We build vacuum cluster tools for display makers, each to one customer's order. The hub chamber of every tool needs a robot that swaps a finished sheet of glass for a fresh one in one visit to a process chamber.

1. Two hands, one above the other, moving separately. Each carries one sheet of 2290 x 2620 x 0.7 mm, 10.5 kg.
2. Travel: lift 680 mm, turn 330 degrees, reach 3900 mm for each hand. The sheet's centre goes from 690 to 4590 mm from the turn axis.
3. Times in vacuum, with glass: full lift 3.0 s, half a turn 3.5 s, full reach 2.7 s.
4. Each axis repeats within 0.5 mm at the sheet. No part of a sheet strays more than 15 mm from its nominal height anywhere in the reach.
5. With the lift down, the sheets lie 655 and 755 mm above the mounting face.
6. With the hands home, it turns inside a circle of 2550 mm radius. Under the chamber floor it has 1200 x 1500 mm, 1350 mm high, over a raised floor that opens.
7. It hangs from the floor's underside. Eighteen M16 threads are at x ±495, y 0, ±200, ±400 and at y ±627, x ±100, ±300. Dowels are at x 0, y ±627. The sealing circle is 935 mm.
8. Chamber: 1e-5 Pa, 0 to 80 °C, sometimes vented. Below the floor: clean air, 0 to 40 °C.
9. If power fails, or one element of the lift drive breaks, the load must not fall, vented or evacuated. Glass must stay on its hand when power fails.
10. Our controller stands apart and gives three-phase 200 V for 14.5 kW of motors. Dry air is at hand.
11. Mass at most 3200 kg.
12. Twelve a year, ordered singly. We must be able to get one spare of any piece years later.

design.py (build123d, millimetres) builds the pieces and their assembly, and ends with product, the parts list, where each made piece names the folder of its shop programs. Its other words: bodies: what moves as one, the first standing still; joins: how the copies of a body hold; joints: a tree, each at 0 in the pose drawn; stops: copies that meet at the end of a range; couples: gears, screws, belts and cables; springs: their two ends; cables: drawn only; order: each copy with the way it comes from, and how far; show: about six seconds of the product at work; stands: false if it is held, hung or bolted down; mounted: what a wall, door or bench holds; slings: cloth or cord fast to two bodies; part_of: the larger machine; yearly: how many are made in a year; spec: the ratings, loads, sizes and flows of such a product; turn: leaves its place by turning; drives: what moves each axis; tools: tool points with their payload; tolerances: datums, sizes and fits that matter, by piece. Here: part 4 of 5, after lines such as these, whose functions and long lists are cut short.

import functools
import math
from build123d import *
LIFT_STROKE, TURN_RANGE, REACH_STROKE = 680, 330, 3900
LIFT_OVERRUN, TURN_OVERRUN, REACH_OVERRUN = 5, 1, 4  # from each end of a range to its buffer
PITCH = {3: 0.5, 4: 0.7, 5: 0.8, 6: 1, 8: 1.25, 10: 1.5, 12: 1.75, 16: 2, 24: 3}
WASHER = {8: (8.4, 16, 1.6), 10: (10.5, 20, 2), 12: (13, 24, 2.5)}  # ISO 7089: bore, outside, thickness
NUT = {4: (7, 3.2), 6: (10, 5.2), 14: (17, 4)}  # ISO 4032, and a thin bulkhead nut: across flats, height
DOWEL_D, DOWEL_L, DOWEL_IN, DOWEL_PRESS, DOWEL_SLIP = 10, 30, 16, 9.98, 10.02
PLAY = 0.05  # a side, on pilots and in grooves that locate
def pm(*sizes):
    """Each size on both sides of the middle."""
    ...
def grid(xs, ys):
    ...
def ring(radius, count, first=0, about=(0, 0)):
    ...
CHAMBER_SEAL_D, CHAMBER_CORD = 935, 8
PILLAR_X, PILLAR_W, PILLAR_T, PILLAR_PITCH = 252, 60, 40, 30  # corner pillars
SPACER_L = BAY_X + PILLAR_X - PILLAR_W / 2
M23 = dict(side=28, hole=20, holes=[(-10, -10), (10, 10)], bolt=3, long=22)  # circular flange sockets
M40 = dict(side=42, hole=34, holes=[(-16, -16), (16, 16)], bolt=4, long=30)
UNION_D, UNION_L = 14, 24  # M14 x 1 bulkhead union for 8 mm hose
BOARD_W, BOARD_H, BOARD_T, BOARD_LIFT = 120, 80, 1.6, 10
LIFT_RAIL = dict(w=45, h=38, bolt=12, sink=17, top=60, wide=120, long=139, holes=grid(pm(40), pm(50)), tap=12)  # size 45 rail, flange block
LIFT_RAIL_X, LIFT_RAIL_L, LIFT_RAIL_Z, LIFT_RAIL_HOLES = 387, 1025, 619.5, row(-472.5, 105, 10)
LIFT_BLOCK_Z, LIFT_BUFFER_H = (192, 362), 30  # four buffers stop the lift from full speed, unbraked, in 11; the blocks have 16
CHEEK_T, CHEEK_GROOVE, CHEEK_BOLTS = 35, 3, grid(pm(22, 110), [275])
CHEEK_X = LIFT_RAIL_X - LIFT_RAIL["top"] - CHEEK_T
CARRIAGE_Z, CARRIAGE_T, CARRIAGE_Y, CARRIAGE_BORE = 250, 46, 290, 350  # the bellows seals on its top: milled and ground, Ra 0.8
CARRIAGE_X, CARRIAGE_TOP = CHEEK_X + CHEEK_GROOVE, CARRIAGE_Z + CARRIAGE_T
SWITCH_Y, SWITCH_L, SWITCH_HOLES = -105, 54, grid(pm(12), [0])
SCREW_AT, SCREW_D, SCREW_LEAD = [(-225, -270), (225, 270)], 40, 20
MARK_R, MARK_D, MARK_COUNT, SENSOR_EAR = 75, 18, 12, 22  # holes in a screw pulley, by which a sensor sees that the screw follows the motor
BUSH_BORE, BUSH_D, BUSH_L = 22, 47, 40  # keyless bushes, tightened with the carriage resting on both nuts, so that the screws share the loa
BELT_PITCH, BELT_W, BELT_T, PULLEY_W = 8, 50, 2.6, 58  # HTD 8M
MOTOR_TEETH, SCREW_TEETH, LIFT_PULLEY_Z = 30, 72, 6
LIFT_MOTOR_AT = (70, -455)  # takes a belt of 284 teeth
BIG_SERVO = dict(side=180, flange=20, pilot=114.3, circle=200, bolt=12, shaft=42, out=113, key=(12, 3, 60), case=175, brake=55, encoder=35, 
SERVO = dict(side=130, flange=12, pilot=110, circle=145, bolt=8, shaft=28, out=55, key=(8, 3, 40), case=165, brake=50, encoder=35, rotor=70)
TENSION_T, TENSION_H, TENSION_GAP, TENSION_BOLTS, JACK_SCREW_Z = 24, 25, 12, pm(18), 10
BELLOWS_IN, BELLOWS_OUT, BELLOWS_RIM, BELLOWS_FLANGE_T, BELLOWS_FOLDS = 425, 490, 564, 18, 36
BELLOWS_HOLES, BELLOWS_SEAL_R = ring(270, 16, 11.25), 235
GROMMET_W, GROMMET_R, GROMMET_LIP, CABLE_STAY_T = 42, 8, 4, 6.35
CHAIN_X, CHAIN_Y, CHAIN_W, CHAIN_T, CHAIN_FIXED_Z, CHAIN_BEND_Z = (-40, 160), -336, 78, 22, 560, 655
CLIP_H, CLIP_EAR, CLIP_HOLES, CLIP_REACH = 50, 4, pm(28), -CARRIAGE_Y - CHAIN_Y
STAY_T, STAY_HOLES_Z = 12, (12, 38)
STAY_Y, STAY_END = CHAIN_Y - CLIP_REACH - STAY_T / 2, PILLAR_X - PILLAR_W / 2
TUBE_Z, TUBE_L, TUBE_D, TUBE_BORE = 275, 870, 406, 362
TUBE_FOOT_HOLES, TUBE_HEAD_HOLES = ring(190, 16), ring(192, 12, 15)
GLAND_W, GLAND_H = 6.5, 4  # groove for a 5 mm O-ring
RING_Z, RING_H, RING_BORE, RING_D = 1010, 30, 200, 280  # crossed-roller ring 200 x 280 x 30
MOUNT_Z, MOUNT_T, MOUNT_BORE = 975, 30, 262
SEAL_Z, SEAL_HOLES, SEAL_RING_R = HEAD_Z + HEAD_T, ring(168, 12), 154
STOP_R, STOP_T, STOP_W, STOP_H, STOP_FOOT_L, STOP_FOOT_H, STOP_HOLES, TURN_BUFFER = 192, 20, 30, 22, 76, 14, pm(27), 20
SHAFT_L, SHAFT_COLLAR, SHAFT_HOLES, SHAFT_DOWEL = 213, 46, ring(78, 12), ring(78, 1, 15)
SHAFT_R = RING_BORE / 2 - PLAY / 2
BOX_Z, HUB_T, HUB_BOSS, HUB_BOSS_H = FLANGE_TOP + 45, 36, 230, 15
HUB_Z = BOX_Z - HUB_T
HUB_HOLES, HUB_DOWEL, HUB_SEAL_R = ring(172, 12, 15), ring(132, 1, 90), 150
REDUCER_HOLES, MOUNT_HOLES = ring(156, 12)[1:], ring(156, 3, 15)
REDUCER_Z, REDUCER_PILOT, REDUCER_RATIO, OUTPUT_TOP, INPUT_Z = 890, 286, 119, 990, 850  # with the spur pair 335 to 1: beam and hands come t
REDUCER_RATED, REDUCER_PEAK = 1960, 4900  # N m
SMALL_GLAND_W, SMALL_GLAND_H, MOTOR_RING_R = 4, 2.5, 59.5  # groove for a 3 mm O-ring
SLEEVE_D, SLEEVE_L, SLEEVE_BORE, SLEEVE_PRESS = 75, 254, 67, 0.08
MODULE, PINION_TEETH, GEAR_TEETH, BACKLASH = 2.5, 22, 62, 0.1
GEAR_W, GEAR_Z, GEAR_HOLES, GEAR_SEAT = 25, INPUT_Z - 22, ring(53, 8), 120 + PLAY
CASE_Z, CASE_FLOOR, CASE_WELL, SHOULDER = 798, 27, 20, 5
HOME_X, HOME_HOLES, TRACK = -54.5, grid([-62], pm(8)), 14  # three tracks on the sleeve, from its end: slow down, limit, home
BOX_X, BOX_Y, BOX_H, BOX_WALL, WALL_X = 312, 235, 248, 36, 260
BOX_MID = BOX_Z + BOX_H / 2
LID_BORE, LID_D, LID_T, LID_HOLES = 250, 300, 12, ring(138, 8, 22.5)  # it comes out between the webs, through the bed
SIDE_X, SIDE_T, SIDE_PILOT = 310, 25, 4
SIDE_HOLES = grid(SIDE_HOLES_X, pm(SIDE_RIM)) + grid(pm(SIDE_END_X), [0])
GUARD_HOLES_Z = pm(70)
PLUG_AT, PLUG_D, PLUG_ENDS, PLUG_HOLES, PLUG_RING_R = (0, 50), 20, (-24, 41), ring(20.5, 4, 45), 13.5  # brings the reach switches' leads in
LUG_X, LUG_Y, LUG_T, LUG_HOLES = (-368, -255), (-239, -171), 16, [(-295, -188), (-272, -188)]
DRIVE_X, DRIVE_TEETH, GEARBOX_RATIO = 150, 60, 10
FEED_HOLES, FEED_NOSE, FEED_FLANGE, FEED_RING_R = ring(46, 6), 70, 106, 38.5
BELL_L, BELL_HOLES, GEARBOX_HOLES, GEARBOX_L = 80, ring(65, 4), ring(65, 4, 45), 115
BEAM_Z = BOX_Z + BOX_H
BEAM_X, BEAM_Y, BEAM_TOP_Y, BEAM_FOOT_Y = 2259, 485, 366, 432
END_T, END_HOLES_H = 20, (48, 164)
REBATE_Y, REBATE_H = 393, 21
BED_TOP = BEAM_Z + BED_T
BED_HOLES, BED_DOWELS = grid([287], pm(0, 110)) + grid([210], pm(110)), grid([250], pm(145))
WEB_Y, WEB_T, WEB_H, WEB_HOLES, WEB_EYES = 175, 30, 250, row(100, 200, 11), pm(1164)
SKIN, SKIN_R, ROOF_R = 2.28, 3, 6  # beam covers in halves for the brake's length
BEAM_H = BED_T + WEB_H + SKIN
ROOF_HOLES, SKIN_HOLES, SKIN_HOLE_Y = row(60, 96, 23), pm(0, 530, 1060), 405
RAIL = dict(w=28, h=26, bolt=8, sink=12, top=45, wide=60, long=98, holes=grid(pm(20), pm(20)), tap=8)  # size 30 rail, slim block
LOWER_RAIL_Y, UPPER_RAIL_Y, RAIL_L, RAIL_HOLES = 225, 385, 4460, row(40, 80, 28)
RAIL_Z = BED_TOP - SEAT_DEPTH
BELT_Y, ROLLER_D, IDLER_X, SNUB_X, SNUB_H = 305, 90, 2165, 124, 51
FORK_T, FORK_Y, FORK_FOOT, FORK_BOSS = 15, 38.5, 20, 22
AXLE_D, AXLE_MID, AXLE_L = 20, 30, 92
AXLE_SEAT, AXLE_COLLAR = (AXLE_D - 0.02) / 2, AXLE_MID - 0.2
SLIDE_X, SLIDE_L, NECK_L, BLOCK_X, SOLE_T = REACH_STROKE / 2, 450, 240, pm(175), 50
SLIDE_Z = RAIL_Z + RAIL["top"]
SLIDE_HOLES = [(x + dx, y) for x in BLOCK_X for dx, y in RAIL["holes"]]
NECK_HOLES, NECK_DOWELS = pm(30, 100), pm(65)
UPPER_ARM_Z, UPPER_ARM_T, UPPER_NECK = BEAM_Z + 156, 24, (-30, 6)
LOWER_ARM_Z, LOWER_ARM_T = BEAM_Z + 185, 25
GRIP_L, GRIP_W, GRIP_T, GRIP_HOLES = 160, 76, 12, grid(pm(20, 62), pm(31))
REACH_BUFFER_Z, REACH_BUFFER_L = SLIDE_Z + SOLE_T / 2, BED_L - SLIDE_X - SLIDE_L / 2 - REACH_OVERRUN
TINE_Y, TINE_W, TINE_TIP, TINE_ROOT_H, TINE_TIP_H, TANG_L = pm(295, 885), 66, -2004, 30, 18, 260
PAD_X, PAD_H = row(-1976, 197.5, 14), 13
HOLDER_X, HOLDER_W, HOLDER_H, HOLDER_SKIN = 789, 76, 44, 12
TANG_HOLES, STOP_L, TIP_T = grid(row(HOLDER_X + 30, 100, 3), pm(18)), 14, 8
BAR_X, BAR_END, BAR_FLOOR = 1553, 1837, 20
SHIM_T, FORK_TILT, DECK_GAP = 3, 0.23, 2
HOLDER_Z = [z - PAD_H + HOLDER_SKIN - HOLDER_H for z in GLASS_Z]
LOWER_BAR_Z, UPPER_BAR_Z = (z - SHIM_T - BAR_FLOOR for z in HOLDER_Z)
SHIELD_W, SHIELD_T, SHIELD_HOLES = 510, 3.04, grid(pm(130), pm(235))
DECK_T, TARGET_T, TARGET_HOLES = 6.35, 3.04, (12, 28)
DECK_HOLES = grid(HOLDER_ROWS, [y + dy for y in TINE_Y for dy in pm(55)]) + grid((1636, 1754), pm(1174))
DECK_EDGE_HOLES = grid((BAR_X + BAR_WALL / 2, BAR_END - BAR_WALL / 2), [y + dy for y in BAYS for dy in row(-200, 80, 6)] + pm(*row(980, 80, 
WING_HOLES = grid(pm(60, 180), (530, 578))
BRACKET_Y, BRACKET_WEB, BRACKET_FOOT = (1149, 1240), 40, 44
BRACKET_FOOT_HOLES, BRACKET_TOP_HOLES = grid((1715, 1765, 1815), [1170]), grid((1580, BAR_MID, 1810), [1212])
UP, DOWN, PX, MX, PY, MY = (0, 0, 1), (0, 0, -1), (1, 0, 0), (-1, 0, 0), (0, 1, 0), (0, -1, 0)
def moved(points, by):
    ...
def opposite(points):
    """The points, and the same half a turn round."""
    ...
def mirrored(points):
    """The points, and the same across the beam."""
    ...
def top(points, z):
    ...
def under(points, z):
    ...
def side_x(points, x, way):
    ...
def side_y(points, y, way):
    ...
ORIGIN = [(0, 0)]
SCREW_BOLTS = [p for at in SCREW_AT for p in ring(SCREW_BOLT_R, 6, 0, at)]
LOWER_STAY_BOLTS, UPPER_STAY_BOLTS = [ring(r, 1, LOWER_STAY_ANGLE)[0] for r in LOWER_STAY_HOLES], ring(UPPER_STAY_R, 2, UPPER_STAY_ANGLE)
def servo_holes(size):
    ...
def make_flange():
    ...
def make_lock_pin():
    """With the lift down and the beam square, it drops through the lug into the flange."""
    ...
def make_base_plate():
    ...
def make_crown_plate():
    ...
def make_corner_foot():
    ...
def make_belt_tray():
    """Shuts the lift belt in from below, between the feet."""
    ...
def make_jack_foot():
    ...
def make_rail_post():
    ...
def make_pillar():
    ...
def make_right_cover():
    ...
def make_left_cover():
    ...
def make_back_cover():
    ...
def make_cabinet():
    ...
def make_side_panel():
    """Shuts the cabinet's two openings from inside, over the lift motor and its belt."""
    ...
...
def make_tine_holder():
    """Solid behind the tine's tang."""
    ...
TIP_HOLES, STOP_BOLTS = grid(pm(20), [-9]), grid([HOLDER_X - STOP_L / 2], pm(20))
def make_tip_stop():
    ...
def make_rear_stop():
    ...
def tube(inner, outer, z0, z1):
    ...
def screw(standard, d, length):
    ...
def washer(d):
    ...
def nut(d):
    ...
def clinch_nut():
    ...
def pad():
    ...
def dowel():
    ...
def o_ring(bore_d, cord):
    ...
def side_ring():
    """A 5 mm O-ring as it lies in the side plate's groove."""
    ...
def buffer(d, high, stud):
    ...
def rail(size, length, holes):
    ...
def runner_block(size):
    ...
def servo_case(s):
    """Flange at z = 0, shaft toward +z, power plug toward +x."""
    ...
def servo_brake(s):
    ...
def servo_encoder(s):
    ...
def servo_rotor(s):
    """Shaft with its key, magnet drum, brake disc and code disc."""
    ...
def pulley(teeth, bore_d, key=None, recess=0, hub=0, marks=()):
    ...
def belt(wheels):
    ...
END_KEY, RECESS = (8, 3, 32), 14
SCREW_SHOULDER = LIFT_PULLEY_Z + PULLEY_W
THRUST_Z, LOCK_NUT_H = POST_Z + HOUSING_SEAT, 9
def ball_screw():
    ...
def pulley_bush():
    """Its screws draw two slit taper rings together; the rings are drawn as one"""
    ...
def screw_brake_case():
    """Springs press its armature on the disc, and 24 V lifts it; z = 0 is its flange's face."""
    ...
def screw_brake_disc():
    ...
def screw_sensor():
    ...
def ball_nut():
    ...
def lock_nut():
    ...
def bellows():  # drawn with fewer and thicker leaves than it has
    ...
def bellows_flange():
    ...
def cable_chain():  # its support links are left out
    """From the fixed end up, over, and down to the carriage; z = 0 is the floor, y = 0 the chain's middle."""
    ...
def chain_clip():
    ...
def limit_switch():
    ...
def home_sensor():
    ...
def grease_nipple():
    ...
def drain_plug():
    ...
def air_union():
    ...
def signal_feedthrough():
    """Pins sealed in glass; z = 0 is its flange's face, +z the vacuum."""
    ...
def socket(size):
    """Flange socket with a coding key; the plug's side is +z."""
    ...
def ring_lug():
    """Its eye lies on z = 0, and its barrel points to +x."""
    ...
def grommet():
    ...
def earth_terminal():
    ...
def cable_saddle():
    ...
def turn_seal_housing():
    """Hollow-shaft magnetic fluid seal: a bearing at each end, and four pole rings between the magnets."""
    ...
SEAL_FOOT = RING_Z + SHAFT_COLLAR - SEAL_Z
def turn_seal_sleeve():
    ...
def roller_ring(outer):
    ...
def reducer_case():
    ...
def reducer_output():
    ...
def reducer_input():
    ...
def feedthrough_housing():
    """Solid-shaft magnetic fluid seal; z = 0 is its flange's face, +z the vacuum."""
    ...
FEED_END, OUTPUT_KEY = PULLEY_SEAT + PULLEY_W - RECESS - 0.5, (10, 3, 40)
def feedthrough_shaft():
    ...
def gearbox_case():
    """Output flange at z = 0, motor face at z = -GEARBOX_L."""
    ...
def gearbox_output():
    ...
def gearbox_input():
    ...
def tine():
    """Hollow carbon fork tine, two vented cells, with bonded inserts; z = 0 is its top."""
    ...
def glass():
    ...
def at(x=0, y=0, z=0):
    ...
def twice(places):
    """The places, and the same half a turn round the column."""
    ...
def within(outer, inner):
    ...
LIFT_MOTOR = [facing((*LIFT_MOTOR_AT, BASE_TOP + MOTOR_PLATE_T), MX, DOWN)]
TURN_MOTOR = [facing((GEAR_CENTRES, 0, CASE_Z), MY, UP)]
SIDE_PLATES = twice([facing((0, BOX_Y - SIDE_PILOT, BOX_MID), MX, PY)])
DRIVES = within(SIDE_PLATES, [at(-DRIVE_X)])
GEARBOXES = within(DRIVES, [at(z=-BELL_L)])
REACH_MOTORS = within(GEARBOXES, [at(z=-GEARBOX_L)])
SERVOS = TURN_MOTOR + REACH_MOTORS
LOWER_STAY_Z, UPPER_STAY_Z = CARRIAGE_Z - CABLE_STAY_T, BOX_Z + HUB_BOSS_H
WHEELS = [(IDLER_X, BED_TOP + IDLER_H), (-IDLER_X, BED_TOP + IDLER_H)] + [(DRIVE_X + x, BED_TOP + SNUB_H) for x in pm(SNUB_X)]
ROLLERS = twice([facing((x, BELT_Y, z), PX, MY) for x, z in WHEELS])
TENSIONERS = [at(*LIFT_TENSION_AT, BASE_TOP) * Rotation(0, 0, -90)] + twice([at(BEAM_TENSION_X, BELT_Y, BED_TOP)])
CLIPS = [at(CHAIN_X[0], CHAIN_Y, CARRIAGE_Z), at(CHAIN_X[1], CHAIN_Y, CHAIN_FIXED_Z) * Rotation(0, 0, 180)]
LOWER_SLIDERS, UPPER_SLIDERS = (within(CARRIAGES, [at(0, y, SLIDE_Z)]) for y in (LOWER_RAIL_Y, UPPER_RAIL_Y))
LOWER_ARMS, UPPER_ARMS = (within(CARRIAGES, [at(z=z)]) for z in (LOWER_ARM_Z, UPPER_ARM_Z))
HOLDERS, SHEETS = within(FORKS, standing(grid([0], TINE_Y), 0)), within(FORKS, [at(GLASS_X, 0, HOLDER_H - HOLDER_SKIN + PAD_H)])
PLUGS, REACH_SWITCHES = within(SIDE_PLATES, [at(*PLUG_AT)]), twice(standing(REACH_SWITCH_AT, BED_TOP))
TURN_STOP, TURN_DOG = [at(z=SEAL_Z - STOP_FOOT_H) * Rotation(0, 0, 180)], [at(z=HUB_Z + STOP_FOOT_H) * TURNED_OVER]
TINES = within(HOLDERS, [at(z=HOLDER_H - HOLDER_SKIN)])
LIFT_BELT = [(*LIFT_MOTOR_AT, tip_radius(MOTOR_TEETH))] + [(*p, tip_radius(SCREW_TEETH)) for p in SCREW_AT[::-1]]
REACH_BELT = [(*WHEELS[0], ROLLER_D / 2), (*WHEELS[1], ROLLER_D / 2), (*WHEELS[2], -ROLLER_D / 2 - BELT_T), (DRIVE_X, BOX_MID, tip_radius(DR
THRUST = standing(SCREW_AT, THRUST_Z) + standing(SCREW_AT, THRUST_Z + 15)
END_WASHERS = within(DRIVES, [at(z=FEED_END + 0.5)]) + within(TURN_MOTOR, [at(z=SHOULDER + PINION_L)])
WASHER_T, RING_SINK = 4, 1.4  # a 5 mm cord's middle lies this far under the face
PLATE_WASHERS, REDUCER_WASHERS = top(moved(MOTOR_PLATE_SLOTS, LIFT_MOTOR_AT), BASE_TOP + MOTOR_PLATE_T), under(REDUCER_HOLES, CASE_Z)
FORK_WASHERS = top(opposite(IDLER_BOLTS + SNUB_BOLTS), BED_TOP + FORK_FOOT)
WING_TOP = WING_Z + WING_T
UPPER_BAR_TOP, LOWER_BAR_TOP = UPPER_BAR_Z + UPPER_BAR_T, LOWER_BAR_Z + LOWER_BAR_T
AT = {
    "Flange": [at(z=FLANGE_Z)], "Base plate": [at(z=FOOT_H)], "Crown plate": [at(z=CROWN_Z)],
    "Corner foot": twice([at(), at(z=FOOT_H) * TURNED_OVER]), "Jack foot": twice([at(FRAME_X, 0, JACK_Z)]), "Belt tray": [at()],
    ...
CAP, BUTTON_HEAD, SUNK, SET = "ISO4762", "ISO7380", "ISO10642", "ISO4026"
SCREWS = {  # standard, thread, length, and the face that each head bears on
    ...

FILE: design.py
    "Nut screw": (CAP, 8, 35, top(SCREW_BOLTS, CARRIAGE_TOP + 18)),
    "End screw": (CAP, 8, 20, within(END_WASHERS, [at(z=WASHER_T)])),
    "Pulley set screw": (SET, 6, 10, side_x([(LIFT_MOTOR_AT[1], LIFT_PULLEY_Z + PULLEY_W + 6)], LIFT_MOTOR_AT[0] + BIG_SERVO["shaft"] / 2 + 10, 1)),
    "Lift motor screw": (CAP, 12, 35, within(LIFT_MOTOR, under(servo_holes(BIG_SERVO), -BIG_SERVO["flange"]))),
    "Motor plate screw": (CAP, 10, 40, within(PLATE_WASHERS, [at(z=WASHER[10][2])])),
    "Tension block screw": (CAP, 8, 35, within(TENSIONERS, top(grid([0], TENSION_BOLTS), TENSION_H - 9))),
    "Jack screw": (CAP, 8, 45, within(TENSIONERS, side_x(grid(pm(FORK_Y), [JACK_SCREW_Z]), TENSION_T / 2 + TENSION_GAP - 45, -1))),
    "Cheek screw": (CAP, 16, 40, twice(side_x(CHEEK_BOLTS, CHEEK_X + CHEEK_T - 17, 1))),
    "Lift block screw": (CAP, 12, 35, twice(side_x(LIFT_BLOCK_HOLES, CHEEK_X + 13, -1))),
    "Chain stay screw": (CAP, 6, 70, side_x(grid([STAY_Y], [CHAIN_FIXED_Z + z for z in STAY_HOLES_Z]), STAY_END + PILLAR_W, 1)),
    "Chain clip screw": (CAP, 6, 16, within(CLIPS, side_y(grid(CLIP_HOLES, [CLIP_H / 2]), CLIP_REACH - CLIP_EAR, -1))),
    "Cable stay screw": (CAP, 6, 16, under(LOWER_STAY_BOLTS, LOWER_STAY_Z) + top(UPPER_STAY_BOLTS, UPPER_STAY_Z + CABLE_STAY_T)),
    "Bellows screw": (CAP, 8, 30, within(AT["Bellows flange"], top(BELLOWS_HOLES, BELLOWS_FLANGE_T))),
    "Tube screw": (CAP, 10, 45, under(TUBE_FOOT_HOLES, CARRIAGE_Z)),
    "Head screw": (CAP, 10, 40, top(TUBE_HEAD_HOLES, SEAL_Z - 11)),
    "Turn seal screw": (CAP, 8, 25, top(SEAL_HOLES, SEAL_Z + 11)),

    "Seal clamp screw": (SET, 8, 20, twice(side_x([(0, SEAL_Z + SEAL_FOOT + 12)], SHAFT_R + 20, 1))),
    "Turn stop screw": (CAP, 8, 20, within(TURN_STOP, top(STOP_FOOT_HOLES, STOP_FOOT_H - 9))),
    "Dog screw": (CAP, 8, 20, within(TURN_DOG, top(STOP_FOOT_HOLES, STOP_FOOT_H - 9))),
    "Mount screw": (SUNK, 6, 40, under(MOUNT_HOLES, MOUNT_Z)),
    "Output screw": (CAP, 12, 140, under(SHAFT_HOLES, REDUCER_Z + 3)),
    "Reducer screw": (CAP, 12, 240, within(REDUCER_WASHERS, [at(z=WASHER[12][2])])),
    "Gear screw": (CAP, 6, 35, under(GEAR_HOLES, GEAR_Z)),
    "Servo screw": (CAP, 8, 25, within(SERVOS, under(servo_holes(SERVO), -SERVO["flange"]))),
    "Home sensor screw": (CAP, 4, 50, under(HOME_HOLES, CASE_Z - 3 * TRACK)),
    "Hub screw": (CAP, 12, 50, top(SHAFT_HOLES, BOX_Z + HUB_BOSS_H)),
    "Box screw": (CAP, 12, 45, under(HUB_HOLES, HUB_Z + 13)),
    "Lid screw": (SUNK, 6, 20, top(LID_HOLES, BEAM_Z - 0.5)),
    "Lug screw": (CAP, 8, 30, under(LUG_HOLES, BOX_Z - LUG_T)),
    "Side plate screw": (CAP, 8, 40, within(SIDE_PLATES, top(SIDE_HOLES, SIDE_PILOT + SIDE_T))),
    "Feedthrough screw": (CAP, 6, 25, within(DRIVES, under(FEED_HOLES, -14))),
    "Signal feedthrough screw": (CAP, 4, 16, within(PLUGS, under(PLUG_HOLES, -8))),
    "Bell screw": (CAP, 8, 80, within(GEARBOXES, under(BELL_HOLES, 15))),
    "Gearbox screw": (CAP, 8, 30, within(GEARBOXES, under(GEARBOX_HOLES, -12))),
    "Guard screw": (BUTTON_HEAD, 5, 12, twice([m for k in (1, -1) for m in side_x(grid([BOX_Y + SIDE_T / 2], [BOX_MID + z for z in GUARD_HOLES_Z]), k * (SIDE_X + SKIN), k)])),
    "Web screw": (CAP, 12, 40, under(grid(pm(*WEB_HOLES), pm(WEB_Y)), BEAM_Z + 13)),
    "Bed screw": (CAP, 12, 50, top(opposite(BED_HOLES), BED_TOP)),
    "Reach rail screw": (CAP, 8, 30, top(grid(pm(*RAIL_HOLES), RAILS_Y), RAIL_Z + RAIL["h"] - RAIL["sink"])),
    "Reach switch screw": (CAP, 5, 50, within(REACH_SWITCHES, top(SWITCH_HOLES, SWITCH_L - 14))),
    "End plate screw": (CAP, 10, 30, twice(side_x(grid(pm(WEB_Y), [BEAM_Z + h for h in END_HOLES_H]), BEAM_X - 11, 1))),
    "Roof screw": (BUTTON_HEAD, 5, 12, top(grid(pm(*ROOF_HOLES), pm(WEB_Y)), BEAM_Z + BEAM_H)),
    "Skin screw": (BUTTON_HEAD, 5, 12, under(opposite(SKIN_BOLTS), BEAM_Z + REBATE_H - SKIN)),
    "Fork screw": (CAP, 8, 40, within(FORK_WASHERS, [at(z=WASHER[8][2])])),
    "Axle set screw": (SET, 6, 10, twice([m for x, z in WHEELS for m in top(grid([x], [BELT_Y + dy for dy in pm(FORK_Y)]), z + AXLE_SEAT + 10)])),
    "Reach block screw": (CAP, 8, 50, within(LOWER_SLIDERS + UPPER_SLIDERS, top(SLIDE_HOLES, SOLE_T - 11))),
    "Arm screw": (CAP, 10, 35, within(LOWER_ARMS, top(grid(NECK_HOLES, [LOWER_RAIL_Y]), LOWER_ARM_T - 11)) + within(UPPER_ARMS, top(grid(NECK_HOLES, [UPPER_RAIL_Y + UPPER_NECK_Y]), UPPER_ARM_T - 11))),
    "Hanger screw": (CAP, 6, 60, top(moved(GRIP_HOLES, (SLIDE_X, -BELT_Y)), LOWER_RISER_Z - 8)),
    "Grip screw": (CAP, 6, 30, top(moved(GRIP_HOLES, (SLIDE_X, BELT_Y)), UPPER_ARM_Z + UPPER_ARM_T - 7)),
    "Riser screw": (CAP, 10, 90, top(mirrored(RISER_FOOT_HOLES), LOWER_BAR_Z - 17)),
    "Lower crossbar screw": (CAP, 10, 50, top(mirrored(RISER_TOP_HOLES), LOWER_BAR_TOP - 11)),
    "Shield screw": (BUTTON_HEAD, 5, 12, top(SHIELD_BOLTS, LOWER_BAR_TOP + SHIELD_T)),
    "Target screw": (BUTTON_HEAD, 4, 10, side_x(grid([0], [LOWER_BAR_Z + z for z in TARGET_HOLES]), BAR_X - TARGET_T, -1)),
    "Wing screw": (CAP, 10, 110, top(mirrored(moved(WING_HOLES, (SLIDE_X, 0))), WING_TOP)),
    "Bracket screw": (CAP, 10, 70, top(mirrored(BRACKET_FOOT_HOLES), WING_TOP + BRACKET_FOOT)),
    "Upper crossbar screw": (CAP, 10, 80, top(mirrored(BRACKET_TOP_HOLES), UPPER_BAR_TOP - 14)),
    "Deck screw": (SUNK, 6, 16, top(DECK_HOLES, UPPER_BAR_TOP + DECK_T)),
    "Deck edge screw": (SUNK, 5, 16, top(DECK_EDGE_HOLES, UPPER_BAR_TOP + DECK_T)),
    "Holder screw": (CAP, 10, 55, [at(x, y, z - SHIM_T + shim_top(x) + HOLDER_H - 11) for z in HOLDER_Z for x, y in HOLDER_BOLTS]),
    "Tang screw": (SUNK, 8, 30, within(HOLDERS, top(TANG_HOLES, HOLDER_H))),
    "Tip screw": (SUNK, 4, 16, within(TINES, side_x(TIP_HOLES, TINE_TIP - TIP_T, -1))),
    "Stop screw": (CAP, 4, 16, within(TINES, top(STOP_BOLTS, PAD_H + 2 - 6))),
}
AT.update({name: places for name, (*_, places) in SCREWS.items()})


def placed(name, piece):
    return [place * piece for place in AT[name]]


def screws(name):
    return placed(name, screw(*SCREWS[name][:3]))


O_RINGS = {"Chamber seal": (CHAMBER_SEAL_D - CHAMBER_CORD, CHAMBER_CORD), "Bellows seal": (2 * BELLOWS_SEAL_R - 5, 5), "Tube seal": (TUBE_D - 2 * GLAND_H, 5), "Head seal": (TUBE_BORE - 2 * GLAND_H, 5),
           "Housing seal": (2 * SEAL_RING_R - 5, 5), "Sleeve seal": (RING_BORE + 2 * GLAND_H - 10, 5), "Shaft seal": (RING_BORE - 2 * GLAND_H, 5), "Hub seal": (2 * HUB_SEAL_R - 5, 5),
           "Lid seal": (LID_BORE - 2 * GLAND_H, 5), "Feedthrough seal": (round(2 * FEED_RING_R) - 3, 3), "Signal seal": (round(2 * PLUG_RING_R) - 3, 3),
           "Motor seal": (round(2 * MOTOR_RING_R) - 3, 3), "Reducer seal": (round(REDUCER_PILOT - 2 * SMALL_GLAND_H), 3)}

if __name__ == "__main__":
    assembly = Compound(children=[
        *placed("Flange", make_flange()),  # Flange
        *placed("Base plate", make_base_plate()),  # Base plate
        *placed("Crown plate", make_crown_plate()),  # Crown plate
        *placed("Corner foot", make_corner_foot()),  # Corner foot
        *placed("Jack foot", make_jack_foot()),  # Jack foot
        *placed("Belt tray", make_belt_tray()),  # Belt tray
        *placed("Rail post", make_rail_post()),  # Rail post
        *placed("Pillar", make_pillar()),  # Pillar
        *placed("Right cover", make_right_cover()),  # Right cover
        *placed("Left cover", make_left_cover()),  # Left cover
        *placed("Back cover", make_back_cover()),  # Back cover
        *placed("Cabinet", make_cabinet()),  # Cabinet
        *placed("Side panel", make_side_panel()),  # Side panel
        *placed("Socket panel", make_socket_panel()),  # Socket panel
        *placed("Door", make_door()),  # Door
        *placed("Knob", make_knob()),  # Knob
        *placed("Knob plate", make_knob_plate()),  # Knob plate
        *placed("Lock pin", make_lock_pin()),  # Lock pin
        *placed("Rating plate", make_rating_plate()),  # Rating plate
        *placed("Standoff", tube(1.5, 2.1, 0, BOARD_LIFT)),  # Standoff
        *placed("Sensor board", make_sensor_board()),  # Sensor board
        *placed("Power socket", socket(M23)),  # Power socket
        *placed("Signal socket", socket(M23)),  # Signal socket
        *placed("Lift socket", socket(M40)),  # Lift socket
        *placed("Socket nut", nut(4)),  # Socket nut
        *placed("Air union", air_union()),  # Air union
        *placed("Union nut", nut(UNION_D)),  # Union nut
        *placed("Panel spacer", tube(3.2, 7, 0, SPACER_L)),  # Panel spacer
        *placed("Earth lug", ring_lug()),  # Earth lug
        *placed("Earth nut", nut(6)),  # Earth nut
        *placed("Door nut", clinch_nut()),  # Door nut
        *placed("Earth terminal", earth_terminal()),  # Earth terminal
        *placed("Cable saddle", cable_saddle()),  # Cable saddle
        *placed("Chamber seal", o_ring(*O_RINGS["Chamber seal"])),  # Chamber seal
        *placed("Lift rail", rail(LIFT_RAIL, LIFT_RAIL_L, LIFT_RAIL_HOLES)),  # Lift rail
        *placed("Lift block", runner_block(LIFT_RAIL)),  # Lift block
        *placed("Lift buffer", buffer(50, LIFT_BUFFER_H, 8)),  # Lift buffer
        *placed("Limit switch", limit_switch()),  # Limit switch
        *placed("Screw housing", make_screw_housing()),  # Screw housing
        *placed("Housing cap", make_housing_cap()),  # Housing cap
        *placed("Thrust inner ring", tube(15, 22, 0, 15)),  # Thrust inner ring
        *placed("Thrust outer ring", tube(22 + PLAY, 31, 0, 15)),  # Thrust outer ring
        *placed("Nut spacer", make_nut_spacer()),  # Nut spacer
        *placed("Lock nut", lock_nut()),  # Lock nut
        *placed("Head inner ring", tube(12.5, 16.8, 0, 15)),  # Head inner ring
        *placed("Head outer ring", tube(16.8 + PLAY, 26, 0, 15)),  # Head outer ring
        *placed("Ball screw", ball_screw()),  # Ball screw
        *placed("Ball nut", ball_nut()),  # Ball nut
        *placed("Screw brake case", screw_brake_case()),  # Screw brake case
        *placed("Screw brake disc", screw_brake_disc()),  # Screw brake disc
        *placed("Screw sensor", screw_sensor()),  # Screw sensor
        *placed("Pulley bush", pulley_bush()),  # Pulley bush
        *placed("Screw pulley", pulley(SCREW_TEETH, BUSH_D, recess=RECESS, marks=ring(MARK_R, MARK_COUNT))),  # Screw pulley
        *placed("Motor pulley", pulley(MOTOR_TEETH, BIG_SERVO["shaft"], BIG_SERVO["key"], hub=12)),  # Motor pulley
        *placed("Lift belt", belt(LIFT_BELT)),  # Lift belt
        *placed("End washer", tube(4.2, 20, 0, WASHER_T)),  # End washer
        *placed("Motor plate", make_motor_plate()),  # Motor plate
        *placed("Plate washer", washer(10)),  # Plate washer
        *placed("Tension block", make_tension_block()),  # Tension block
        *placed("Lift servo case", servo_case(BIG_SERVO)),  # Lift servo case
        *placed("Lift servo rotor", servo_rotor(BIG_SERVO)),  # Lift servo rotor
        *placed("Lift servo brake", servo_brake(BIG_SERVO)),  # Lift servo brake
        *placed("Lift servo encoder", servo_encoder(BIG_SERVO)),  # Lift servo encoder
        *placed("Carriage plate", make_carriage_plate()),  # Carriage plate
        *placed("Carriage cheek", make_carriage_cheek()),  # Carriage cheek
        *placed("Chain stay", make_chain_stay()),  # Chain stay
        *placed("Cable chain", cable_chain()),  # Cable chain
        *placed("Chain clip", chain_clip()),  # Chain clip
        *placed("Lower cable stay", make_lower_cable_stay()),  # Lower cable stay
        *placed("Upper cable stay", make_upper_cable_stay()),  # Upper cable stay
        *placed("Grommet", grommet()),  # Grommet
        *placed("Bellows", bellows()),  # Bellows
        *placed("Bellows flange", bellows_flange()),  # Bellows flange
        *placed("Bellows seal", o_ring(*O_RINGS["Bellows seal"])),  # Bellows seal
        *placed("Lift tube", make_lift_tube()),  # Lift tube
        *placed("Tube seal", o_ring(*O_RINGS["Tube seal"])),  # Tube seal
        *placed("Turn head", make_turn_head()),  # Turn head
        *placed("Head seal", o_ring(*O_RINGS["Head seal"])),  # Head seal
        *placed("Turn stop", make_turn_stop()),  # Turn stop
        *placed("Turn buffer", buffer(TURN_BUFFER, TURN_BUFFER, 6)),  # Turn buffer
        *placed("Turn dog", make_turn_dog()),  # Turn dog
        *placed("Turn seal housing", turn_seal_housing()),  # Turn seal housing
        *placed("Turn seal sleeve", turn_seal_sleeve()),  # Turn seal sleeve
        *placed("Housing seal", o_ring(*O_RINGS["Housing seal"])),  # Housing seal
        *placed("Sleeve seal", o_ring(*O_RINGS["Sleeve seal"])),  # Sleeve seal
        *placed("Shaft seal", o_ring(*O_RINGS["Shaft seal"])),  # Shaft seal
        *placed("Main outer ring", roller_ring(outer=True)),  # Main outer ring
        *placed("Main inner ring", roller_ring(outer=False)),  # Main inner ring
        *placed("Turn shaft", make_turn_shaft()),  # Turn shaft
        *placed("Hub", make_hub()),  # Hub
        *placed("Reducer mount", make_reducer_mount()),  # Reducer mount
        *placed("Clamp ring", make_clamp_ring()),  # Clamp ring
        *placed("Output shim", make_output_shim()),  # Output shim
        *placed("Cable sleeve", make_cable_sleeve()),  # Cable sleeve
        *placed("Reducer case", reducer_case()),  # Reducer case
        *placed("Reducer output", reducer_output()),  # Reducer output
        *placed("Reducer input", reducer_input()),  # Reducer input
        *placed("Centre gear", make_centre_gear()),  # Centre gear
        *placed("Turn pinion", make_turn_pinion()),  # Turn pinion
        *placed("Gear case", make_gear_case()),  # Gear case
        *placed("Lip seal", tube(SLEEVE_D / 2, 47.5, 0, 10)),  # Lip seal
        *placed("Reducer seal", o_ring(*O_RINGS["Reducer seal"])),  # Reducer seal
        *placed("Motor seal", o_ring(*O_RINGS["Motor seal"])),  # Motor seal
        *placed("Grease nipple", grease_nipple()),  # Grease nipple
        *placed("Drain plug", drain_plug()),  # Drain plug
        *placed("Home sensor", home_sensor()),  # Home sensor
        *placed("Reducer washer", washer(12)),  # Reducer washer
        *placed("Turn servo case", servo_case(SERVO)),  # Turn servo case
        *placed("Turn servo rotor", servo_rotor(SERVO)),  # Turn servo rotor
        *placed("Turn servo brake", servo_brake(SERVO)),  # Turn servo brake
        *placed("Turn servo encoder", servo_encoder(SERVO)),  # Turn servo encoder
        *placed("Servo case", servo_case(SERVO)),  # Servo case
        *placed("Servo rotor", servo_rotor(SERVO)),  # Servo rotor
        *placed("Servo brake", servo_brake(SERVO)),  # Servo brake
        *placed("Servo encoder", servo_encoder(SERVO)),  # Servo encoder
        *placed("Box floor", make_box_floor()),  # Box floor
        *placed("Box roof", make_box_roof()),  # Box roof
        *placed("Box wall", make_box_wall()),  # Box wall
        *placed("Box frame", make_box_frame()),  # Box frame
        *placed("Hub seal", o_ring(*O_RINGS["Hub seal"])),  # Hub seal
        *placed("Box lid", make_box_lid()),  # Box lid
        *placed("Lid seal", o_ring(*O_RINGS["Lid seal"])),  # Lid seal
        *placed("Lock lug", make_lock_lug()),  # Lock lug
        *placed("Side plate", make_side_plate()),  # Side plate
        *placed("Side seal", side_ring()),  # Side seal
        *placed("Pulley guard", make_pulley_guard()),  # Pulley guard
        *placed("Feedthrough housing", feedthrough_housing()),  # Feedthrough housing
        *placed("Feedthrough shaft", feedthrough_shaft()),  # Feedthrough shaft
        *placed("Feedthrough seal", o_ring(*O_RINGS["Feedthrough seal"])),  # Feedthrough seal
        *placed("Signal feedthrough", signal_feedthrough()),  # Signal feedthrough
        *placed("Signal seal", o_ring(*O_RINGS["Signal seal"])),  # Signal seal
        *placed("Bell", make_bell()),  # Bell
        *placed("Gearbox case", gearbox_case()),  # Gearbox case
        *placed("Gearbox output", gearbox_output()),  # Gearbox output
        *placed("Gearbox input", gearbox_input()),  # Gearbox input
        *placed("Drive pulley", pulley(DRIVE_TEETH, 30, END_KEY, RECESS)),  # Drive pulley
        *placed("Bed", make_bed()),  # Bed
        *placed("Web", make_web()),  # Web
        *placed("Web shim", make_web_shim()),  # Web shim
        *placed("End plate", make_end_plate()),  # End plate
        *placed("Rear roof", make_rear_roof()),  # Rear roof
        *placed("Front roof", make_front_roof()),  # Front roof
        *placed("Side skin", make_side_skin()),  # Side skin
        *placed("Reach rail", rail(RAIL, RAIL_L, pm(*RAIL_HOLES))),  # Reach rail
        *placed("Reach buffer", buffer(SOLE_T, REACH_BUFFER_L, 8)),  # Reach buffer
        *placed("Reach switch", limit_switch()),  # Reach switch
        *placed("Roller", make_roller()),  # Roller
        *placed("Axle", make_axle()),  # Axle
        *placed("Roller inner ring", tube(AXLE_D / 2, 14.3, 0, 14)),  # Roller inner ring
        *placed("Roller outer ring", tube(14.3 + PLAY, 23.5, 0, 14)),  # Roller outer ring
        *placed("Idler cheek", make_idler_cheek()),  # Idler cheek
        *placed("Snub cheek", make_snub_cheek()),  # Snub cheek
        *placed("Fork washer", washer(8)),  # Fork washer
        *placed("Reach belt", belt(REACH_BELT)),  # Reach belt
        *placed("Reach block", runner_block(RAIL)),  # Reach block
        *placed("Lower slider", make_lower_slider()),  # Lower slider
        *placed("Upper slider", make_upper_slider()),  # Upper slider
        *placed("Lower arm", make_lower_arm()),  # Lower arm
        *placed("Driven arm", make_driven_arm()),  # Driven arm
        *placed("Idle arm", make_idle_arm()),  # Idle arm
        *placed("Belt hanger", make_belt_hanger()),  # Belt hanger
        *placed("Belt grip", make_belt_grip()),  # Belt grip
        *placed("Lower riser", make_lower_riser()),  # Lower riser
        *placed("Upper riser", make_upper_riser()),  # Upper riser
        *placed("Wing", make_wing()),  # Wing
        *placed("Right bracket", make_right_bracket()),  # Right bracket
        *placed("Left bracket", make_left_bracket()),  # Left bracket
        *placed("Lower crossbar", make_lower_crossbar()),  # Lower crossbar
        *placed("Upper crossbar", make_upper_crossbar()),  # Upper crossbar
        *placed("Deck", make_deck()),  # Deck
        *placed("Shield", make_shield()),  # Shield
        *placed("Sensor target", make_sensor_target()),  # Sensor target
        *placed("Lower shim", make_lower_shim()),  # Lower shim
        *placed("Upper shim", make_upper_shim()),  # Upper shim
        *placed("Tine holder", make_tine_holder()),  # Tine holder
        *placed("Tine", tine()),  # Tine
        *placed("Pad", pad()),  # Pad
        *placed("Tip stop", make_tip_stop()),  # Tip stop
        *placed("Rear stop", make_rear_stop()),  # Rear stop
        *placed("Glass", glass()),  # Glass
        *placed("Post dowel", dowel()),  # Post dowel
        *placed("Crown dowel", dowel()),  # Crown dowel
        *placed("Hub dowel", dowel()),  # Hub dowel
        *placed("Bed dowel", dowel()),  # Bed dowel
        *placed("Arm dowel", dowel()),  # Arm dowel
        *placed("Crossbar dowel", dowel()),  # Crossbar dowel
        *screws("Foot screw"),  # Foot screw
        *screws("Post foot screw"),  # Post foot screw
        *screws("Post head screw"),  # Post head screw
        *screws("Pillar foot screw"),  # Pillar foot screw
        *screws("Pillar head screw"),  # Pillar head screw
        *screws("Flange screw"),  # Flange screw
        *screws("Jack foot screw"),  # Jack foot screw
        *screws("Tray screw"),  # Tray screw
        *screws("Cover screw"),  # Cover screw
        *screws("Cabinet screw"),  # Cabinet screw
        *screws("Shelf screw"),  # Shelf screw
        *screws("Door screw"),  # Door screw
        *screws("Knob screw"),  # Knob screw
        *screws("Knob plate screw"),  # Knob plate screw
        *screws("Lock pin screw"),  # Lock pin screw
        *screws("Board screw"),  # Board screw
        *screws("Panel screw"),  # Panel screw
        *screws("Socket screw"),  # Socket screw
        *screws("Lift socket screw"),  # Lift socket screw
        *screws("Earth screw"),  # Earth screw
        *screws("Lift rail screw"),  # Lift rail screw
        *screws("Switch screw"),  # Switch screw
        *screws("Housing screw"),  # Housing screw
        *screws("Brake screw"),  # Brake screw
        *screws("Screw sensor screw"),  # Screw sensor screw
        *screws("Nut screw"),  # Nut screw
        *screws("End screw"),  # End screw
        *screws("Pulley set screw"),  # Pulley set screw
        *screws("Lift motor screw"),  # Lift motor screw
        *screws("Motor plate screw"),  # Motor plate screw
        *screws("Tension block screw"),  # Tension block screw
        *screws("Jack screw"),  # Jack screw
        *screws("Cheek screw"),  # Cheek screw
        *screws("Lift block screw"),  # Lift block screw
        *screws("Chain stay screw"),  # Chain stay screw
        *screws("Chain clip screw"),  # Chain clip screw
        *screws("Cable stay screw"),  # Cable stay screw
        *screws("Bellows screw"),  # Bellows screw
        *screws("Tube screw"),  # Tube screw
        *screws("Head screw"),  # Head screw
        *screws("Turn seal screw"),  # Turn seal screw
        *screws("Seal clamp screw"),  # Seal clamp screw
        *screws("Turn stop screw"),  # Turn stop screw
        *screws("Dog screw"),  # Dog screw
        *screws("Mount screw"),  # Mount screw
        *screws("Output screw"),  # Output screw
        *screws("Reducer screw"),  # Reducer screw
        *screws("Gear screw"),  # Gear screw
        *screws("Servo screw"),  # Servo screw
        *screws("Home sensor screw"),  # Home sensor screw
        *screws("Hub screw"),  # Hub screw
        *screws("Box screw"),  # Box screw
        *screws("Lid screw"),  # Lid screw
        *screws("Lug screw"),  # Lug screw
        *screws("Side plate screw"),  # Side plate screw
        *screws("Feedthrough screw"),  # Feedthrough screw
        *screws("Signal feedthrough screw"),  # Signal feedthrough screw
        *screws("Bell screw"),  # Bell screw
        *screws("Gearbox screw"),  # Gearbox screw
        *screws("Guard screw"),  # Guard screw
        *screws("Web screw"),  # Web screw
        *screws("Bed screw"),  # Bed screw
        *screws("Reach rail screw"),  # Reach rail screw
        *screws("Reach switch screw"),  # Reach switch screw
        *screws("End plate screw"),  # End plate screw
        *screws("Roof screw"),  # Roof screw
        *screws("Skin screw"),  # Skin screw
        *screws("Fork screw"),  # Fork screw
        *screws("Axle set screw"),  # Axle set screw
        *screws("Reach block screw"),  # Reach block screw
        *screws("Arm screw"),  # Arm screw
        *screws("Hanger screw"),  # Hanger screw
        *screws("Grip screw"),  # Grip screw
        *screws("Riser screw"),  # Riser screw
        *screws("Lower crossbar screw"),  # Lower crossbar screw
        *screws("Shield screw"),  # Shield screw
        *screws("Target screw"),  # Target screw
        *screws("Wing screw"),  # Wing screw
        *screws("Bracket screw"),  # Bracket screw
        *screws("Upper crossbar screw"),  # Upper crossbar screw
        *screws("Deck screw"),  # Deck screw
        *screws("Deck edge screw"),  # Deck edge screw
        *screws("Holder screw"),  # Holder screw
        *screws("Tang screw"),  # Tang screw
        *screws("Tip screw"),  # Tip screw
        *screws("Stop screw"),  # Stop screw
    ])


# ================================================================ the product
def copies(name, part=0, of=1):
    """The names of a piece's copies, or of one of several equal shares of them."""
    count = len(AT[name]) // of
    return [f"{name}-{k + 1}" for k in range(part * count, (part + 1) * count)]


def every(*names):
    return [copy for name in names for copy in copies(name)]


def share(part, of, *names):
    return [copy for name in names for copy in copies(name, part, of)]


def made(material, finish, *names, **more):
    return {name: {"folder": name.lower().replace(" ", "_"), "material": material, "finish": finish, **more} for name in names}


def bought(what, finish, material, grams, *names, **more):
    return {name: {"bought": what, "finish": finish, "material": material, "grams": g, **more} for name, g in zip(names, grams)}


def female(d, places, depth, pitch=None):
    return [{"male": False, "d": d, "pitch": pitch or PITCH[d], "from": list(p.position), "to": list((p * at(z=-depth)).position)} for p in places]


def male(d, z0, z1, pitch=None):
    return [{"male": True, "d": d, "pitch": pitch or PITCH[d], "from": [0, 0, z0], "to": [0, 0, z1]}]


STEEL, STAINLESS, ALLOY, ALLOY_SHEET, STEEL_SHEET = "mild steel S235", "stainless steel 304", "aluminium 6061-T6", "aluminium 5052-H32", "steel DC01"
PAINT, BARE, BLACK = "#c4c4c4 paint", "aluminium", "black paint"
LIFT_SERVO = "AC servo motor 5.5 kW 200 V, 35 N m at 1500 rpm, 3000 rpm at most, with thermal protector, 24 V spring brake and absolute encoder"
TURN_SERVO, REACH_SERVO = (f"AC servo motor 3 kW 200 V, 9.55 N m at 3000 rpm, 5000 rpm at most, with shaft seal, thermistor, 24 V spring brake of {brake} N m and absolute encoder" for brake in (12, 6))
# Screws in the vacuum are A4-80 and go in with vacuum grease; those in blind holes are vented, and are drawn solid
# These carry load in the air: they are 12.9, and go in with threadlocker.
AIR_SCREWS = [f"{name} screw" for name in (
    "Foot", "Post foot", "Post head", "Pillar foot", "Pillar head", "Flange", "Jack foot", "Lift rail", "Housing", "Brake", "Nut", "Pulley set", "Lift motor", "Motor plate", "Cheek", "Lift block",
    "Bellows", "Tube", "Mount", "Output", "Reducer", "Gear", "Servo", "Hub", "Feedthrough", "Bell", "Gearbox")]

PIECES = {
    **made(STEEL, "nickel", "Flange", "Carriage plate"),
    **made(STEEL, PAINT, "Base plate", "Crown plate", "Corner foot", "Rail post", "Pillar"),
    **made(STEEL, "#9a9692 paint", "Jack foot"),
    **made(STEEL, "blackened steel", "Screw housing", "Housing cap", "Nut spacer", "Motor plate", "Carriage cheek", "Chain stay", "Reducer mount", "Clamp ring"),
    **made(STEEL_SHEET, "blackened steel", "Output shim", "Knob plate"),
    **made(STEEL_SHEET, PAINT, "Right cover", "Left cover", "Back cover", "Cabinet", "Socket panel", "Belt tray"),
    **made(ALLOY_SHEET, "#222222 paint", "Side panel"),
    **made(STEEL_SHEET, "#333333 paint", "Door"),
    **made(ALLOY_SHEET, "#333333 paint", "Rating plate"),
    **made("FR4", "green", "Sensor board"),
    **made(STAINLESS, "stainless steel", "Lift tube", "Turn head", "Turn stop", "Turn dog", "Turn shaft", "Hub", "Cable sleeve", "Axle", "Lock pin"),
    **made("stainless steel 420", "stainless steel", "Roller"),
    **made("alloy steel 42CrMo4", "steel", "Centre gear", "Turn pinion"),
    **made(ALLOY, BARE, "Knob", "Tension block", "Gear case", "Box floor", "Box roof", "Box wall", "Box frame", "Side plate", "Box lid", "Bell", "Lock lug", "Bed", "Web", "End plate", "Idler cheek",
           "Snub cheek", "Lower slider", "Upper slider", "Lower arm", "Driven arm", "Idle arm", "Belt hanger", "Belt grip", "Lower riser", "Upper riser", "Wing", "Right bracket", "Left bracket",
           "Lower crossbar", "Upper crossbar", "Lower shim", "Upper shim"),
    **made(ALLOY_SHEET, BARE, "Pulley guard", "Rear roof", "Front roof", "Side skin", "Web shim", "Lower cable stay", "Upper cable stay"),
    **made(ALLOY, "#4a4a4a anodised", "Deck", "Shield"),
    **made(ALLOY, "#77776e anodised", "Tine holder"),
    **made("copper", "copper", "Sensor target"),
    **made("PTFE", "#c8920e plastic", "Tip stop"),
    **made("PTFE", "black plastic", "Rear stop"),
    **bought("FKM glass support pad 44 x 13, M6 stud", "#b5b08c rubber", "rubber FKM", [22], "Pad", threads=male(6, 0, -9)),  # friction 0.8; the glass needs 0.25 to follow
    **bought("fork tine 66 x 30 x 3050 of pitch carbon fibre, 240 GPa lengthwise, with threaded inserts, vacuum grade", "#5f6058 plastic", "carbon fibre", [3000], "Tine",
             threads=female(6, top(grid(PAD_X, [0]), 0), 11) + female(8, top(TANG_HOLES, 0), 20) + female(4, top(STOP_BOLTS, 0) + side_x(TIP_HOLES, TINE_TIP, -1), 11)),
    **bought("display glass 2290 x 2620 x 0.7", "clear", "glass", [10500], "Glass", prop=True),
    **bought(LIFT_SERVO, BLACK, "steel", [17000, 5500, 4500, 500], "Lift servo case", "Lift servo rotor", "Lift servo brake", "Lift servo encoder"),
    **bought(TURN_SERVO, BLACK, "steel", [9000, 3200, 2400, 400], "Turn servo case", "Turn servo rotor", "Turn servo brake", "Turn servo encoder"),
    **bought(REACH_SERVO, BLACK, "steel", [9000, 3200, 2400, 400], "Servo case", "Servo rotor", "Servo brake", "Servo encoder"),
    **bought("ball screw 40 x 20, ends machined, with flange nut", "steel", "steel", [9500, 2600], "Ball screw", "Ball nut"),
    **bought("angular-contact screw support bearing 30 x 62 x 15", "steel", "steel", [90, 140], "Thrust inner ring", "Thrust outer ring"),
    **bought("self-locking shaft nut KMK 6, M30 x 1.5", "steel", "steel", [50], "Lock nut", threads=female(30, top(ORIGIN, LOCK_NUT_H), LOCK_NUT_H, 1.5)),
    "Head inner ring": {"bought": "BEARING 6205"}, "Head outer ring": {"bought": "BEARING 6205"},
    **bought("vacuum ball bearing 6204 C4, open, stainless 440C, PFPE grease", "stainless steel", "stainless steel", [40, 65], "Roller inner ring", "Roller outer ring"),
    **bought("spring-applied brake 60 N m, 24 V 30 W, 130 x 62, bore 32", BLACK, "steel", [4600, 500], "Screw brake case", "Screw brake disc"),
    **bought("keyless shaft-hub clamp 22 x 47 x 40, self-centring, 400 N m", "steel", "steel", [420], "Pulley bush"),
    **bought("linear guide rail size 45 x 1025", "steel", "steel", [10600], "Lift rail"),
    **bought("linear guide ball block size 45, flanged", "steel", "steel", [3000], "Lift block", threads=female(12, top(LIFT_RAIL["holes"], LIFT_RAIL["top"]), 18)),
    **bought("linear guide rail size 30 x 4460, stainless 440C", "stainless steel", "stainless steel", [19500], "Reach rail"),  # sold as a butt-jointed set
    **bought("linear guide ball block size 30, stainless, vacuum grease", "stainless steel", "stainless steel", [900], "Reach block", threads=female(8, top(RAIL["holes"], RAIL["top"]), 12)),
    **bought("timing pulley HTD 72-8M-50, bore 47, twelve holes in its web", "blackened steel", "steel", [6000], "Screw pulley"),
    **bought("timing pulley HTD 30-8M-50", "blackened steel", "steel", [1400], "Motor pulley", threads=female(6, side_x([(0, PULLEY_W + 6)], -32, -1), 11)),
    **bought("timing pulley HTD 60-8M-50, stainless", "stainless steel", "stainless steel", [5600], "Drive pulley"),
    **bought("timing belt HTD 2272-8M-50", "black rubber", "rubber", [650], "Lift belt"),  # drawn without teeth
    **bought("timing belt HTD 8M-50, steel cord, low outgassing", "black rubber", "rubber", [2900], "Reach belt"),  # 9.5 m whose ends meet in the grip; drawn closed and without teeth
    **bought("shaft end washer 8.4 x 40 x 4", "steel", "stainless steel", [38], "End washer"),
    **bought("polyurethane buffer 50 x 30, 90 Shore A, M8 stud", "black rubber", "TPU", [100], "Lift buffer", threads=male(8, 0, -10)),

    **bought("FKM buffer 50 x 60, 85 Shore A, M8 stud", "black rubber", "rubber FKM", [250], "Reach buffer", threads=male(8, 0, -10)),  # a pair takes 600 J in 30: a hand at full speed
    **bought("FKM buffer 20 x 20, 85 Shore A, M6 stud", "black rubber", "rubber FKM", [16], "Turn buffer", threads=male(6, 0, -10)),
    **bought("edge-welded bellows 316L, 425 x 490, stroke 720, with flanges", "stainless steel", "stainless steel", [14000, 14500], "Bellows", "Bellows flange"),
    **bought("cleanroom cable chain: flat sleeve of PTFE fabric, 78 x 22, R100", "white fabric", "fabric", [600], "Cable chain"),
    **bought("end clip for cleanroom cable chain 78 x 22", BARE, "aluminium", [190], "Chain clip"),
    **bought("hollow-shaft magnetic fluid seal, bore 200", "stainless steel", "stainless steel", [24000, 8500], "Turn seal housing", "Turn seal sleeve"),
    **bought("crossed-roller bearing 200 x 280 x 30, sealed and greased for life", "steel", "steel", [3500, 3200], "Main outer ring", "Main inner ring"),
    **bought(f"hollow cycloidal reducer {REDUCER_RATIO}:1, {REDUCER_RATED} N m rated, {REDUCER_PEAK} N m peak", "steel", "steel", [29000, 20000, 5000], "Reducer case", "Reducer output", "Reducer input"),
    **bought("radial shaft seal 75 x 95 x 10", "black rubber", "rubber NBR", [35], "Lip seal"),
    **bought("solid-shaft magnetic fluid feedthrough, 30 mm, 300 N m", "stainless steel", "stainless steel", [2300, 1200], "Feedthrough housing", "Feedthrough shaft"),
    **bought("planetary gearbox size 115, 10:1, 230 N m", "steel", "steel", [5200, 1900, 500], "Gearbox case", "Gearbox output", "Gearbox input"),
    **bought("FKM O-ring 440 x 5", "black rubber", "rubber FKM", [51], "Side seal"),
    **bought("grease nipple DIN 71412 A, M6", "zinc steel", "steel", [3], "Grease nipple", threads=male(6, 0, -6)),
    **bought("drain plug M10 with sealing ring", "zinc steel", "steel", [11], "Drain plug", threads=male(10, 0, -10)),
    **bought("push-in bulkhead union for 8 mm hose, M14 x 1", "nickel", "brass", [35], "Air union", threads=male(UNION_D, 0, -UNION_L, 1)),
    **bought("bulkhead nut M14 x 1", "nickel", "brass", [4], "Union nut", threads=female(UNION_D, under(ORIGIN, 0), NUT[UNION_D][1], 1)),
    **bought("vacuum signal feedthrough, 8 poles 3 A, with keyed plugs", "stainless steel", "stainless steel", [240], "Signal feedthrough"),
    **bought("inductive limit switch 24 V, range 8 mm, PNP, normally closed, high-vacuum grade, PTFE lead", "stainless steel", "stainless steel", [150], "Reach switch"),
    **bought("gear-tooth speed sensor 24 V, PNP, 18 x 36, flange mount", "black plastic", "PBT", [35], "Screw sensor"),
    **bought("inductive limit switch 24 V, range 8 mm, PNP, normally closed", "yellow plastic", "PBT", [70], "Limit switch"),
    **bought("inductive multiple position switch 24 V, range 2 mm, three PNP tracks at 14", "yellow plastic", "PBT", [80], "Home sensor"),
    **bought("M23 flange socket, power and brake, 8 poles 30 A 630 V", "nickel", "zinc", [60], "Power socket"),
    **bought("M40 flange socket, power and brake, 8 poles 70 A 630 V", "nickel", "zinc", [190], "Lift socket"),
    **bought("M23 flange socket, signal, 12 poles 7 A", "nickel", "zinc", [50], "Signal socket"),
    **bought("earth terminal 16 mm2", "#2f7a2a plastic", "PA6", [40], "Earth terminal"),
    **bought("ring cable lug 10 mm2, M6", "steel", "copper", [6], "Earth lug"),
    **bought("split strain-relief grommet for a 42 x 42 hole, cables of 12, 12, 8, 8, 8 and 5", "black rubber", "rubber NBR", [26], "Grommet"),
    **bought("spacer sleeve 6.4 x 14 x 42", "zinc steel", "steel", [40], "Panel spacer"),
    **bought("cable tie saddle, M5 insert", "black plastic", "PA6", [8], "Cable saddle", threads=female(5, under(ORIGIN, 0), 12)),
    "Standoff": {"bought": f"STANDOFF M3x{BOARD_LIFT}"}, "Door nut": {"bought": "CLINCH M4"}, "Socket nut": {"bought": "ISO4032 M4"}, "Earth nut": {"bought": "ISO4032 M6"},
    "Fork washer": {"bought": "ISO7089 M8", "finish": "stainless steel"}, "Plate washer": {"bought": "ISO7089 M10"}, "Reducer washer": {"bought": "ISO7089 M12"},
    **{name: {"bought": f"ORING {d:g}x{cord}", "material": "rubber FKM"} for name, (d, cord) in O_RINGS.items()},
    **{name: {"bought": f"ISO2338 {DOWEL_D}x{DOWEL_L}"} for name in AT if name.endswith("dowel")},
    **{name: {"bought": f"{standard} M{d}x{length}", "finish": "blackened steel" if name in AIR_SCREWS else "stainless steel"} for name, (standard, d, length, _) in SCREWS.items()},
}
for name, threads in {
    **{name: female(8, top(ORIGIN, SERVO["out"]), 22) for name in ("Turn servo rotor", "Servo rotor")},
    "Ball screw": male(30, SCREW_SHOULDER, SCREW_SHOULDER + 14, 1.5),
    "Turn seal sleeve": female(8, [m for k in (1, -1) for m in side_x([(0, SEAL_FOOT + 12)], k * 122, k)], 22),
    "Reducer input": female(6, under(GEAR_HOLES, INPUT_Z - REDUCER_Z), 16),
    "Feedthrough shaft": female(8, top(ORIGIN, FEED_END), 22),
    "Gearbox case": female(8, under(servo_holes(SERVO), -GEARBOX_L), 22),
}.items():
    PIECES[name]["threads"] = threads

HANDS, SIDES = ("lower", "upper"), ("upper", "lower")  # the +y drive moves the upper hand
FORK = ("Tine holder", "Tine", "Pad", "Tip stop", "Rear stop", "Glass", "Holder screw", "Tang screw", "Tip screw", "Stop screw", "Reach block", "Reach block screw", "Arm screw",
        "Arm dowel", "Crossbar dowel", "Belt grip")
WHEEL_NAMES = [f"{hand} {wheel}" for hand in SIDES for wheel in ("near idler", "far idler", "first snub", "second snub")]
BODIES = {
    "frame": ["Base plate-1"],
    "carriage": every("Carriage plate", "Carriage cheek", "Cheek screw", "Lift block", "Lift block screw", "Ball nut", "Nut screw", "Lift tube", "Tube seal", "Tube screw", "Turn head",
                      "Head seal", "Head screw", "Turn stop", "Turn stop screw", "Turn buffer", "Turn seal housing", "Housing seal", "Turn seal screw", "Main outer ring", "Reducer mount", "Mount screw", "Reducer case",
                      "Reducer screw", "Reducer washer", "Gear case", "Lip seal", "Reducer seal", "Motor seal", "Grease nipple", "Drain plug", "Home sensor", "Home sensor screw", "Lower cable stay")
    + share(0, 2, "Bellows flange", "Bellows seal", "Bellows screw", "Chain clip", "Chain clip screw", "Grommet", "Cable stay screw")
    + every("Turn servo case", "Turn servo brake", "Turn servo encoder") + share(0, 3, "Servo screw"),
    "beam": every("Turn shaft", "Turn seal sleeve", "Sleeve seal", "Seal clamp screw", "Shaft seal", "Main inner ring", "Clamp ring", "Output shim", "Cable sleeve", "Reducer output", "Output screw", "Hub", "Hub screw",
                  "Hub dowel", "Turn dog", "Dog screw", "Hub seal", "Box floor", "Box roof", "Box wall", "Box frame", "Box screw", "Box lid", "Lid seal", "Lid screw", "Lock lug", "Lug screw", "Side plate", "Side seal",
                  "Side plate screw", "Feedthrough housing", "Feedthrough seal", "Feedthrough screw", "Bell", "Bell screw", "Gearbox case", "Gearbox screw", "Pulley guard", "Guard screw", "Bed",
                  "Bed screw", "Bed dowel", "Web", "Web shim", "Web screw", "End plate", "End plate screw", "Rear roof", "Front roof", "Roof screw", "Side skin", "Skin screw", "Reach rail", "Reach rail screw",
                  "Reach buffer", "Axle", "Axle set screw", "Roller inner ring", "Idler cheek", "Snub cheek", "Fork washer", "Fork screw", "Reach belt", "Upper cable stay",
                  "Signal feedthrough", "Signal seal", "Signal feedthrough screw", "Reach switch", "Reach switch screw", "Servo case", "Servo brake", "Servo encoder")
    + share(1, 2, "Grommet", "Cable stay screw")
    + [copy for k in (1, 2) for copy in share(k, 3, "Servo screw", "Tension block", "Tension block screw", "Jack screw")],
    "lower hand": share(0, 2, *FORK) + every("Lower slider", "Lower arm", "Belt hanger", "Hanger screw", "Lower riser", "Riser screw", "Lower crossbar", "Lower crossbar screw", "Shield", "Shield screw",
                                            "Sensor target", "Target screw", "Lower shim"),
    "upper hand": share(1, 2, *FORK) + every("Upper slider", "Driven arm", "Idle arm", "Grip screw", "Upper riser", "Wing", "Wing screw", "Right bracket", "Left bracket", "Bracket screw",
                                            "Upper crossbar", "Upper crossbar screw", "Deck", "Deck screw", "Deck edge screw", "Upper shim"),
    "lift rotor": every("Lift servo rotor", "Motor pulley", "Pulley set screw"),
    **{f"screw {k + 1}": share(k, 2, "Ball screw", "Screw pulley", "Pulley bush", "Lock nut", "Nut spacer", "Screw brake disc", "Head inner ring") + copies("Thrust inner ring")[k::2] for k in (0, 1)},
    "turn input": every("Reducer input", "Centre gear", "Gear screw"),
    "turn rotor": ["Turn servo rotor-1", "Turn pinion-1", "End washer-3", "End screw-3"],
    **{f"{hand} pulley": share(k, 2, "Drive pulley", "Feedthrough shaft", "Gearbox output") + share(k, 3, "End washer", "End screw") for k, hand in enumerate(SIDES)},
    **{f"{hand} rotor": [f"Servo rotor-{k + 1}", f"Gearbox input-{k + 1}"] for k, hand in enumerate(SIDES)},
    **{name: share(k, 8, "Roller", "Roller outer ring") for k, name in enumerate(WHEEL_NAMES)},
}


def hinge(name, on, place, axis=None):
    return {"name": name, "type": "hinge", "on": on, "moves": name, "at": list(place.position), "axis": axis or list(Plane(place).z_dir)}


LIFT_ENDS, REACH_ENDS = (-LIFT_OVERRUN, LIFT_STROKE + LIFT_OVERRUN), (-REACH_OVERRUN, REACH_STROKE + REACH_OVERRUN)  # buffer to buffer; the controller keeps to the strokes
TURN_ENDS = pm(TURN_RANGE / 2 + TURN_OVERRUN)
JOINTS = [
    {"name": "lift", "type": "slide", "on": "frame", "moves": "carriage", "at": [0, 0, CARRIAGE_TOP], "axis": UP, "range": list(LIFT_ENDS)},
    {"name": "turn", "type": "hinge", "on": "carriage", "moves": "beam", "at": [0, 0, RING_Z + RING_H / 2], "axis": UP, "range": TURN_ENDS},
    *[{"name": f"{hand} reach", "type": "slide", "on": "beam", "moves": f"{hand} hand", "at": [SLIDE_X, 0, SLIDE_Z], "axis": MX, "range": list(REACH_ENDS)} for hand in HANDS],
    hinge("lift rotor", "frame", LIFT_MOTOR[0], UP),
    *[hinge(f"screw {k + 1}", "frame", THRUST[k]) for k in (0, 1)],
    hinge("turn input", "carriage", at(z=INPUT_Z)),
    hinge("turn rotor", "carriage", TURN_MOTOR[0]),
    *[hinge(f"{hand} {part}", "beam", places[k], PY) for k, hand in enumerate(SIDES) for part, places in (("pulley", DRIVES), ("rotor", REACH_MOTORS))],
    *[hinge(name, "beam", place, PY) for name, place in zip(WHEEL_NAMES, ROLLERS)],
]
COUPLES = [
    *[{"follows": f"screw {k}", "drive": "lift", "ratio": -360 / SCREW_LEAD, "between": [f"Ball screw-{k}", f"Ball nut-{k}"], "unit": True} for k in (1, 2)],
    {"follows": "lift rotor", "drive": "screw 1", "between": ["Motor pulley-1", "Screw pulley-1"], "belt": "Lift belt-1"},
    {"follows": "turn input", "drive": "turn", "ratio": -REDUCER_RATIO, "between": ["Reducer input-1", "Reducer output-1"], "unit": True},
    {"follows": "turn rotor", "drive": "turn input", "ratio": -GEAR_TEETH / PINION_TEETH, "between": ["Turn pinion-1", "Centre gear-1"]},
    *[couple for k, hand in enumerate(SIDES) for couple in (
        {"follows": f"{hand} pulley", "drive": f"{hand} reach", "ratio": -360 / (DRIVE_TEETH * BELT_PITCH), "between": [f"Drive pulley-{k + 1}", f"Belt grip-{2 - k}"], "belt": f"Reach belt-{k + 1}"},
        {"follows": f"{hand} rotor", "drive": f"{hand} pulley", "ratio": GEARBOX_RATIO, "between": [f"Gearbox input-{k + 1}", f"Gearbox output-{k + 1}"], "unit": True})],
    *[{"follows": name, "drive": f"{SIDES[k // 4]} pulley", "between": [f"Roller-{k + 1}", f"Drive pulley-{k // 4 + 1}"], "belt": f"Reach belt-{k // 4 + 1}", "crossed": "snub" in name}
      for k, name in enumerate(WHEEL_NAMES)],
]
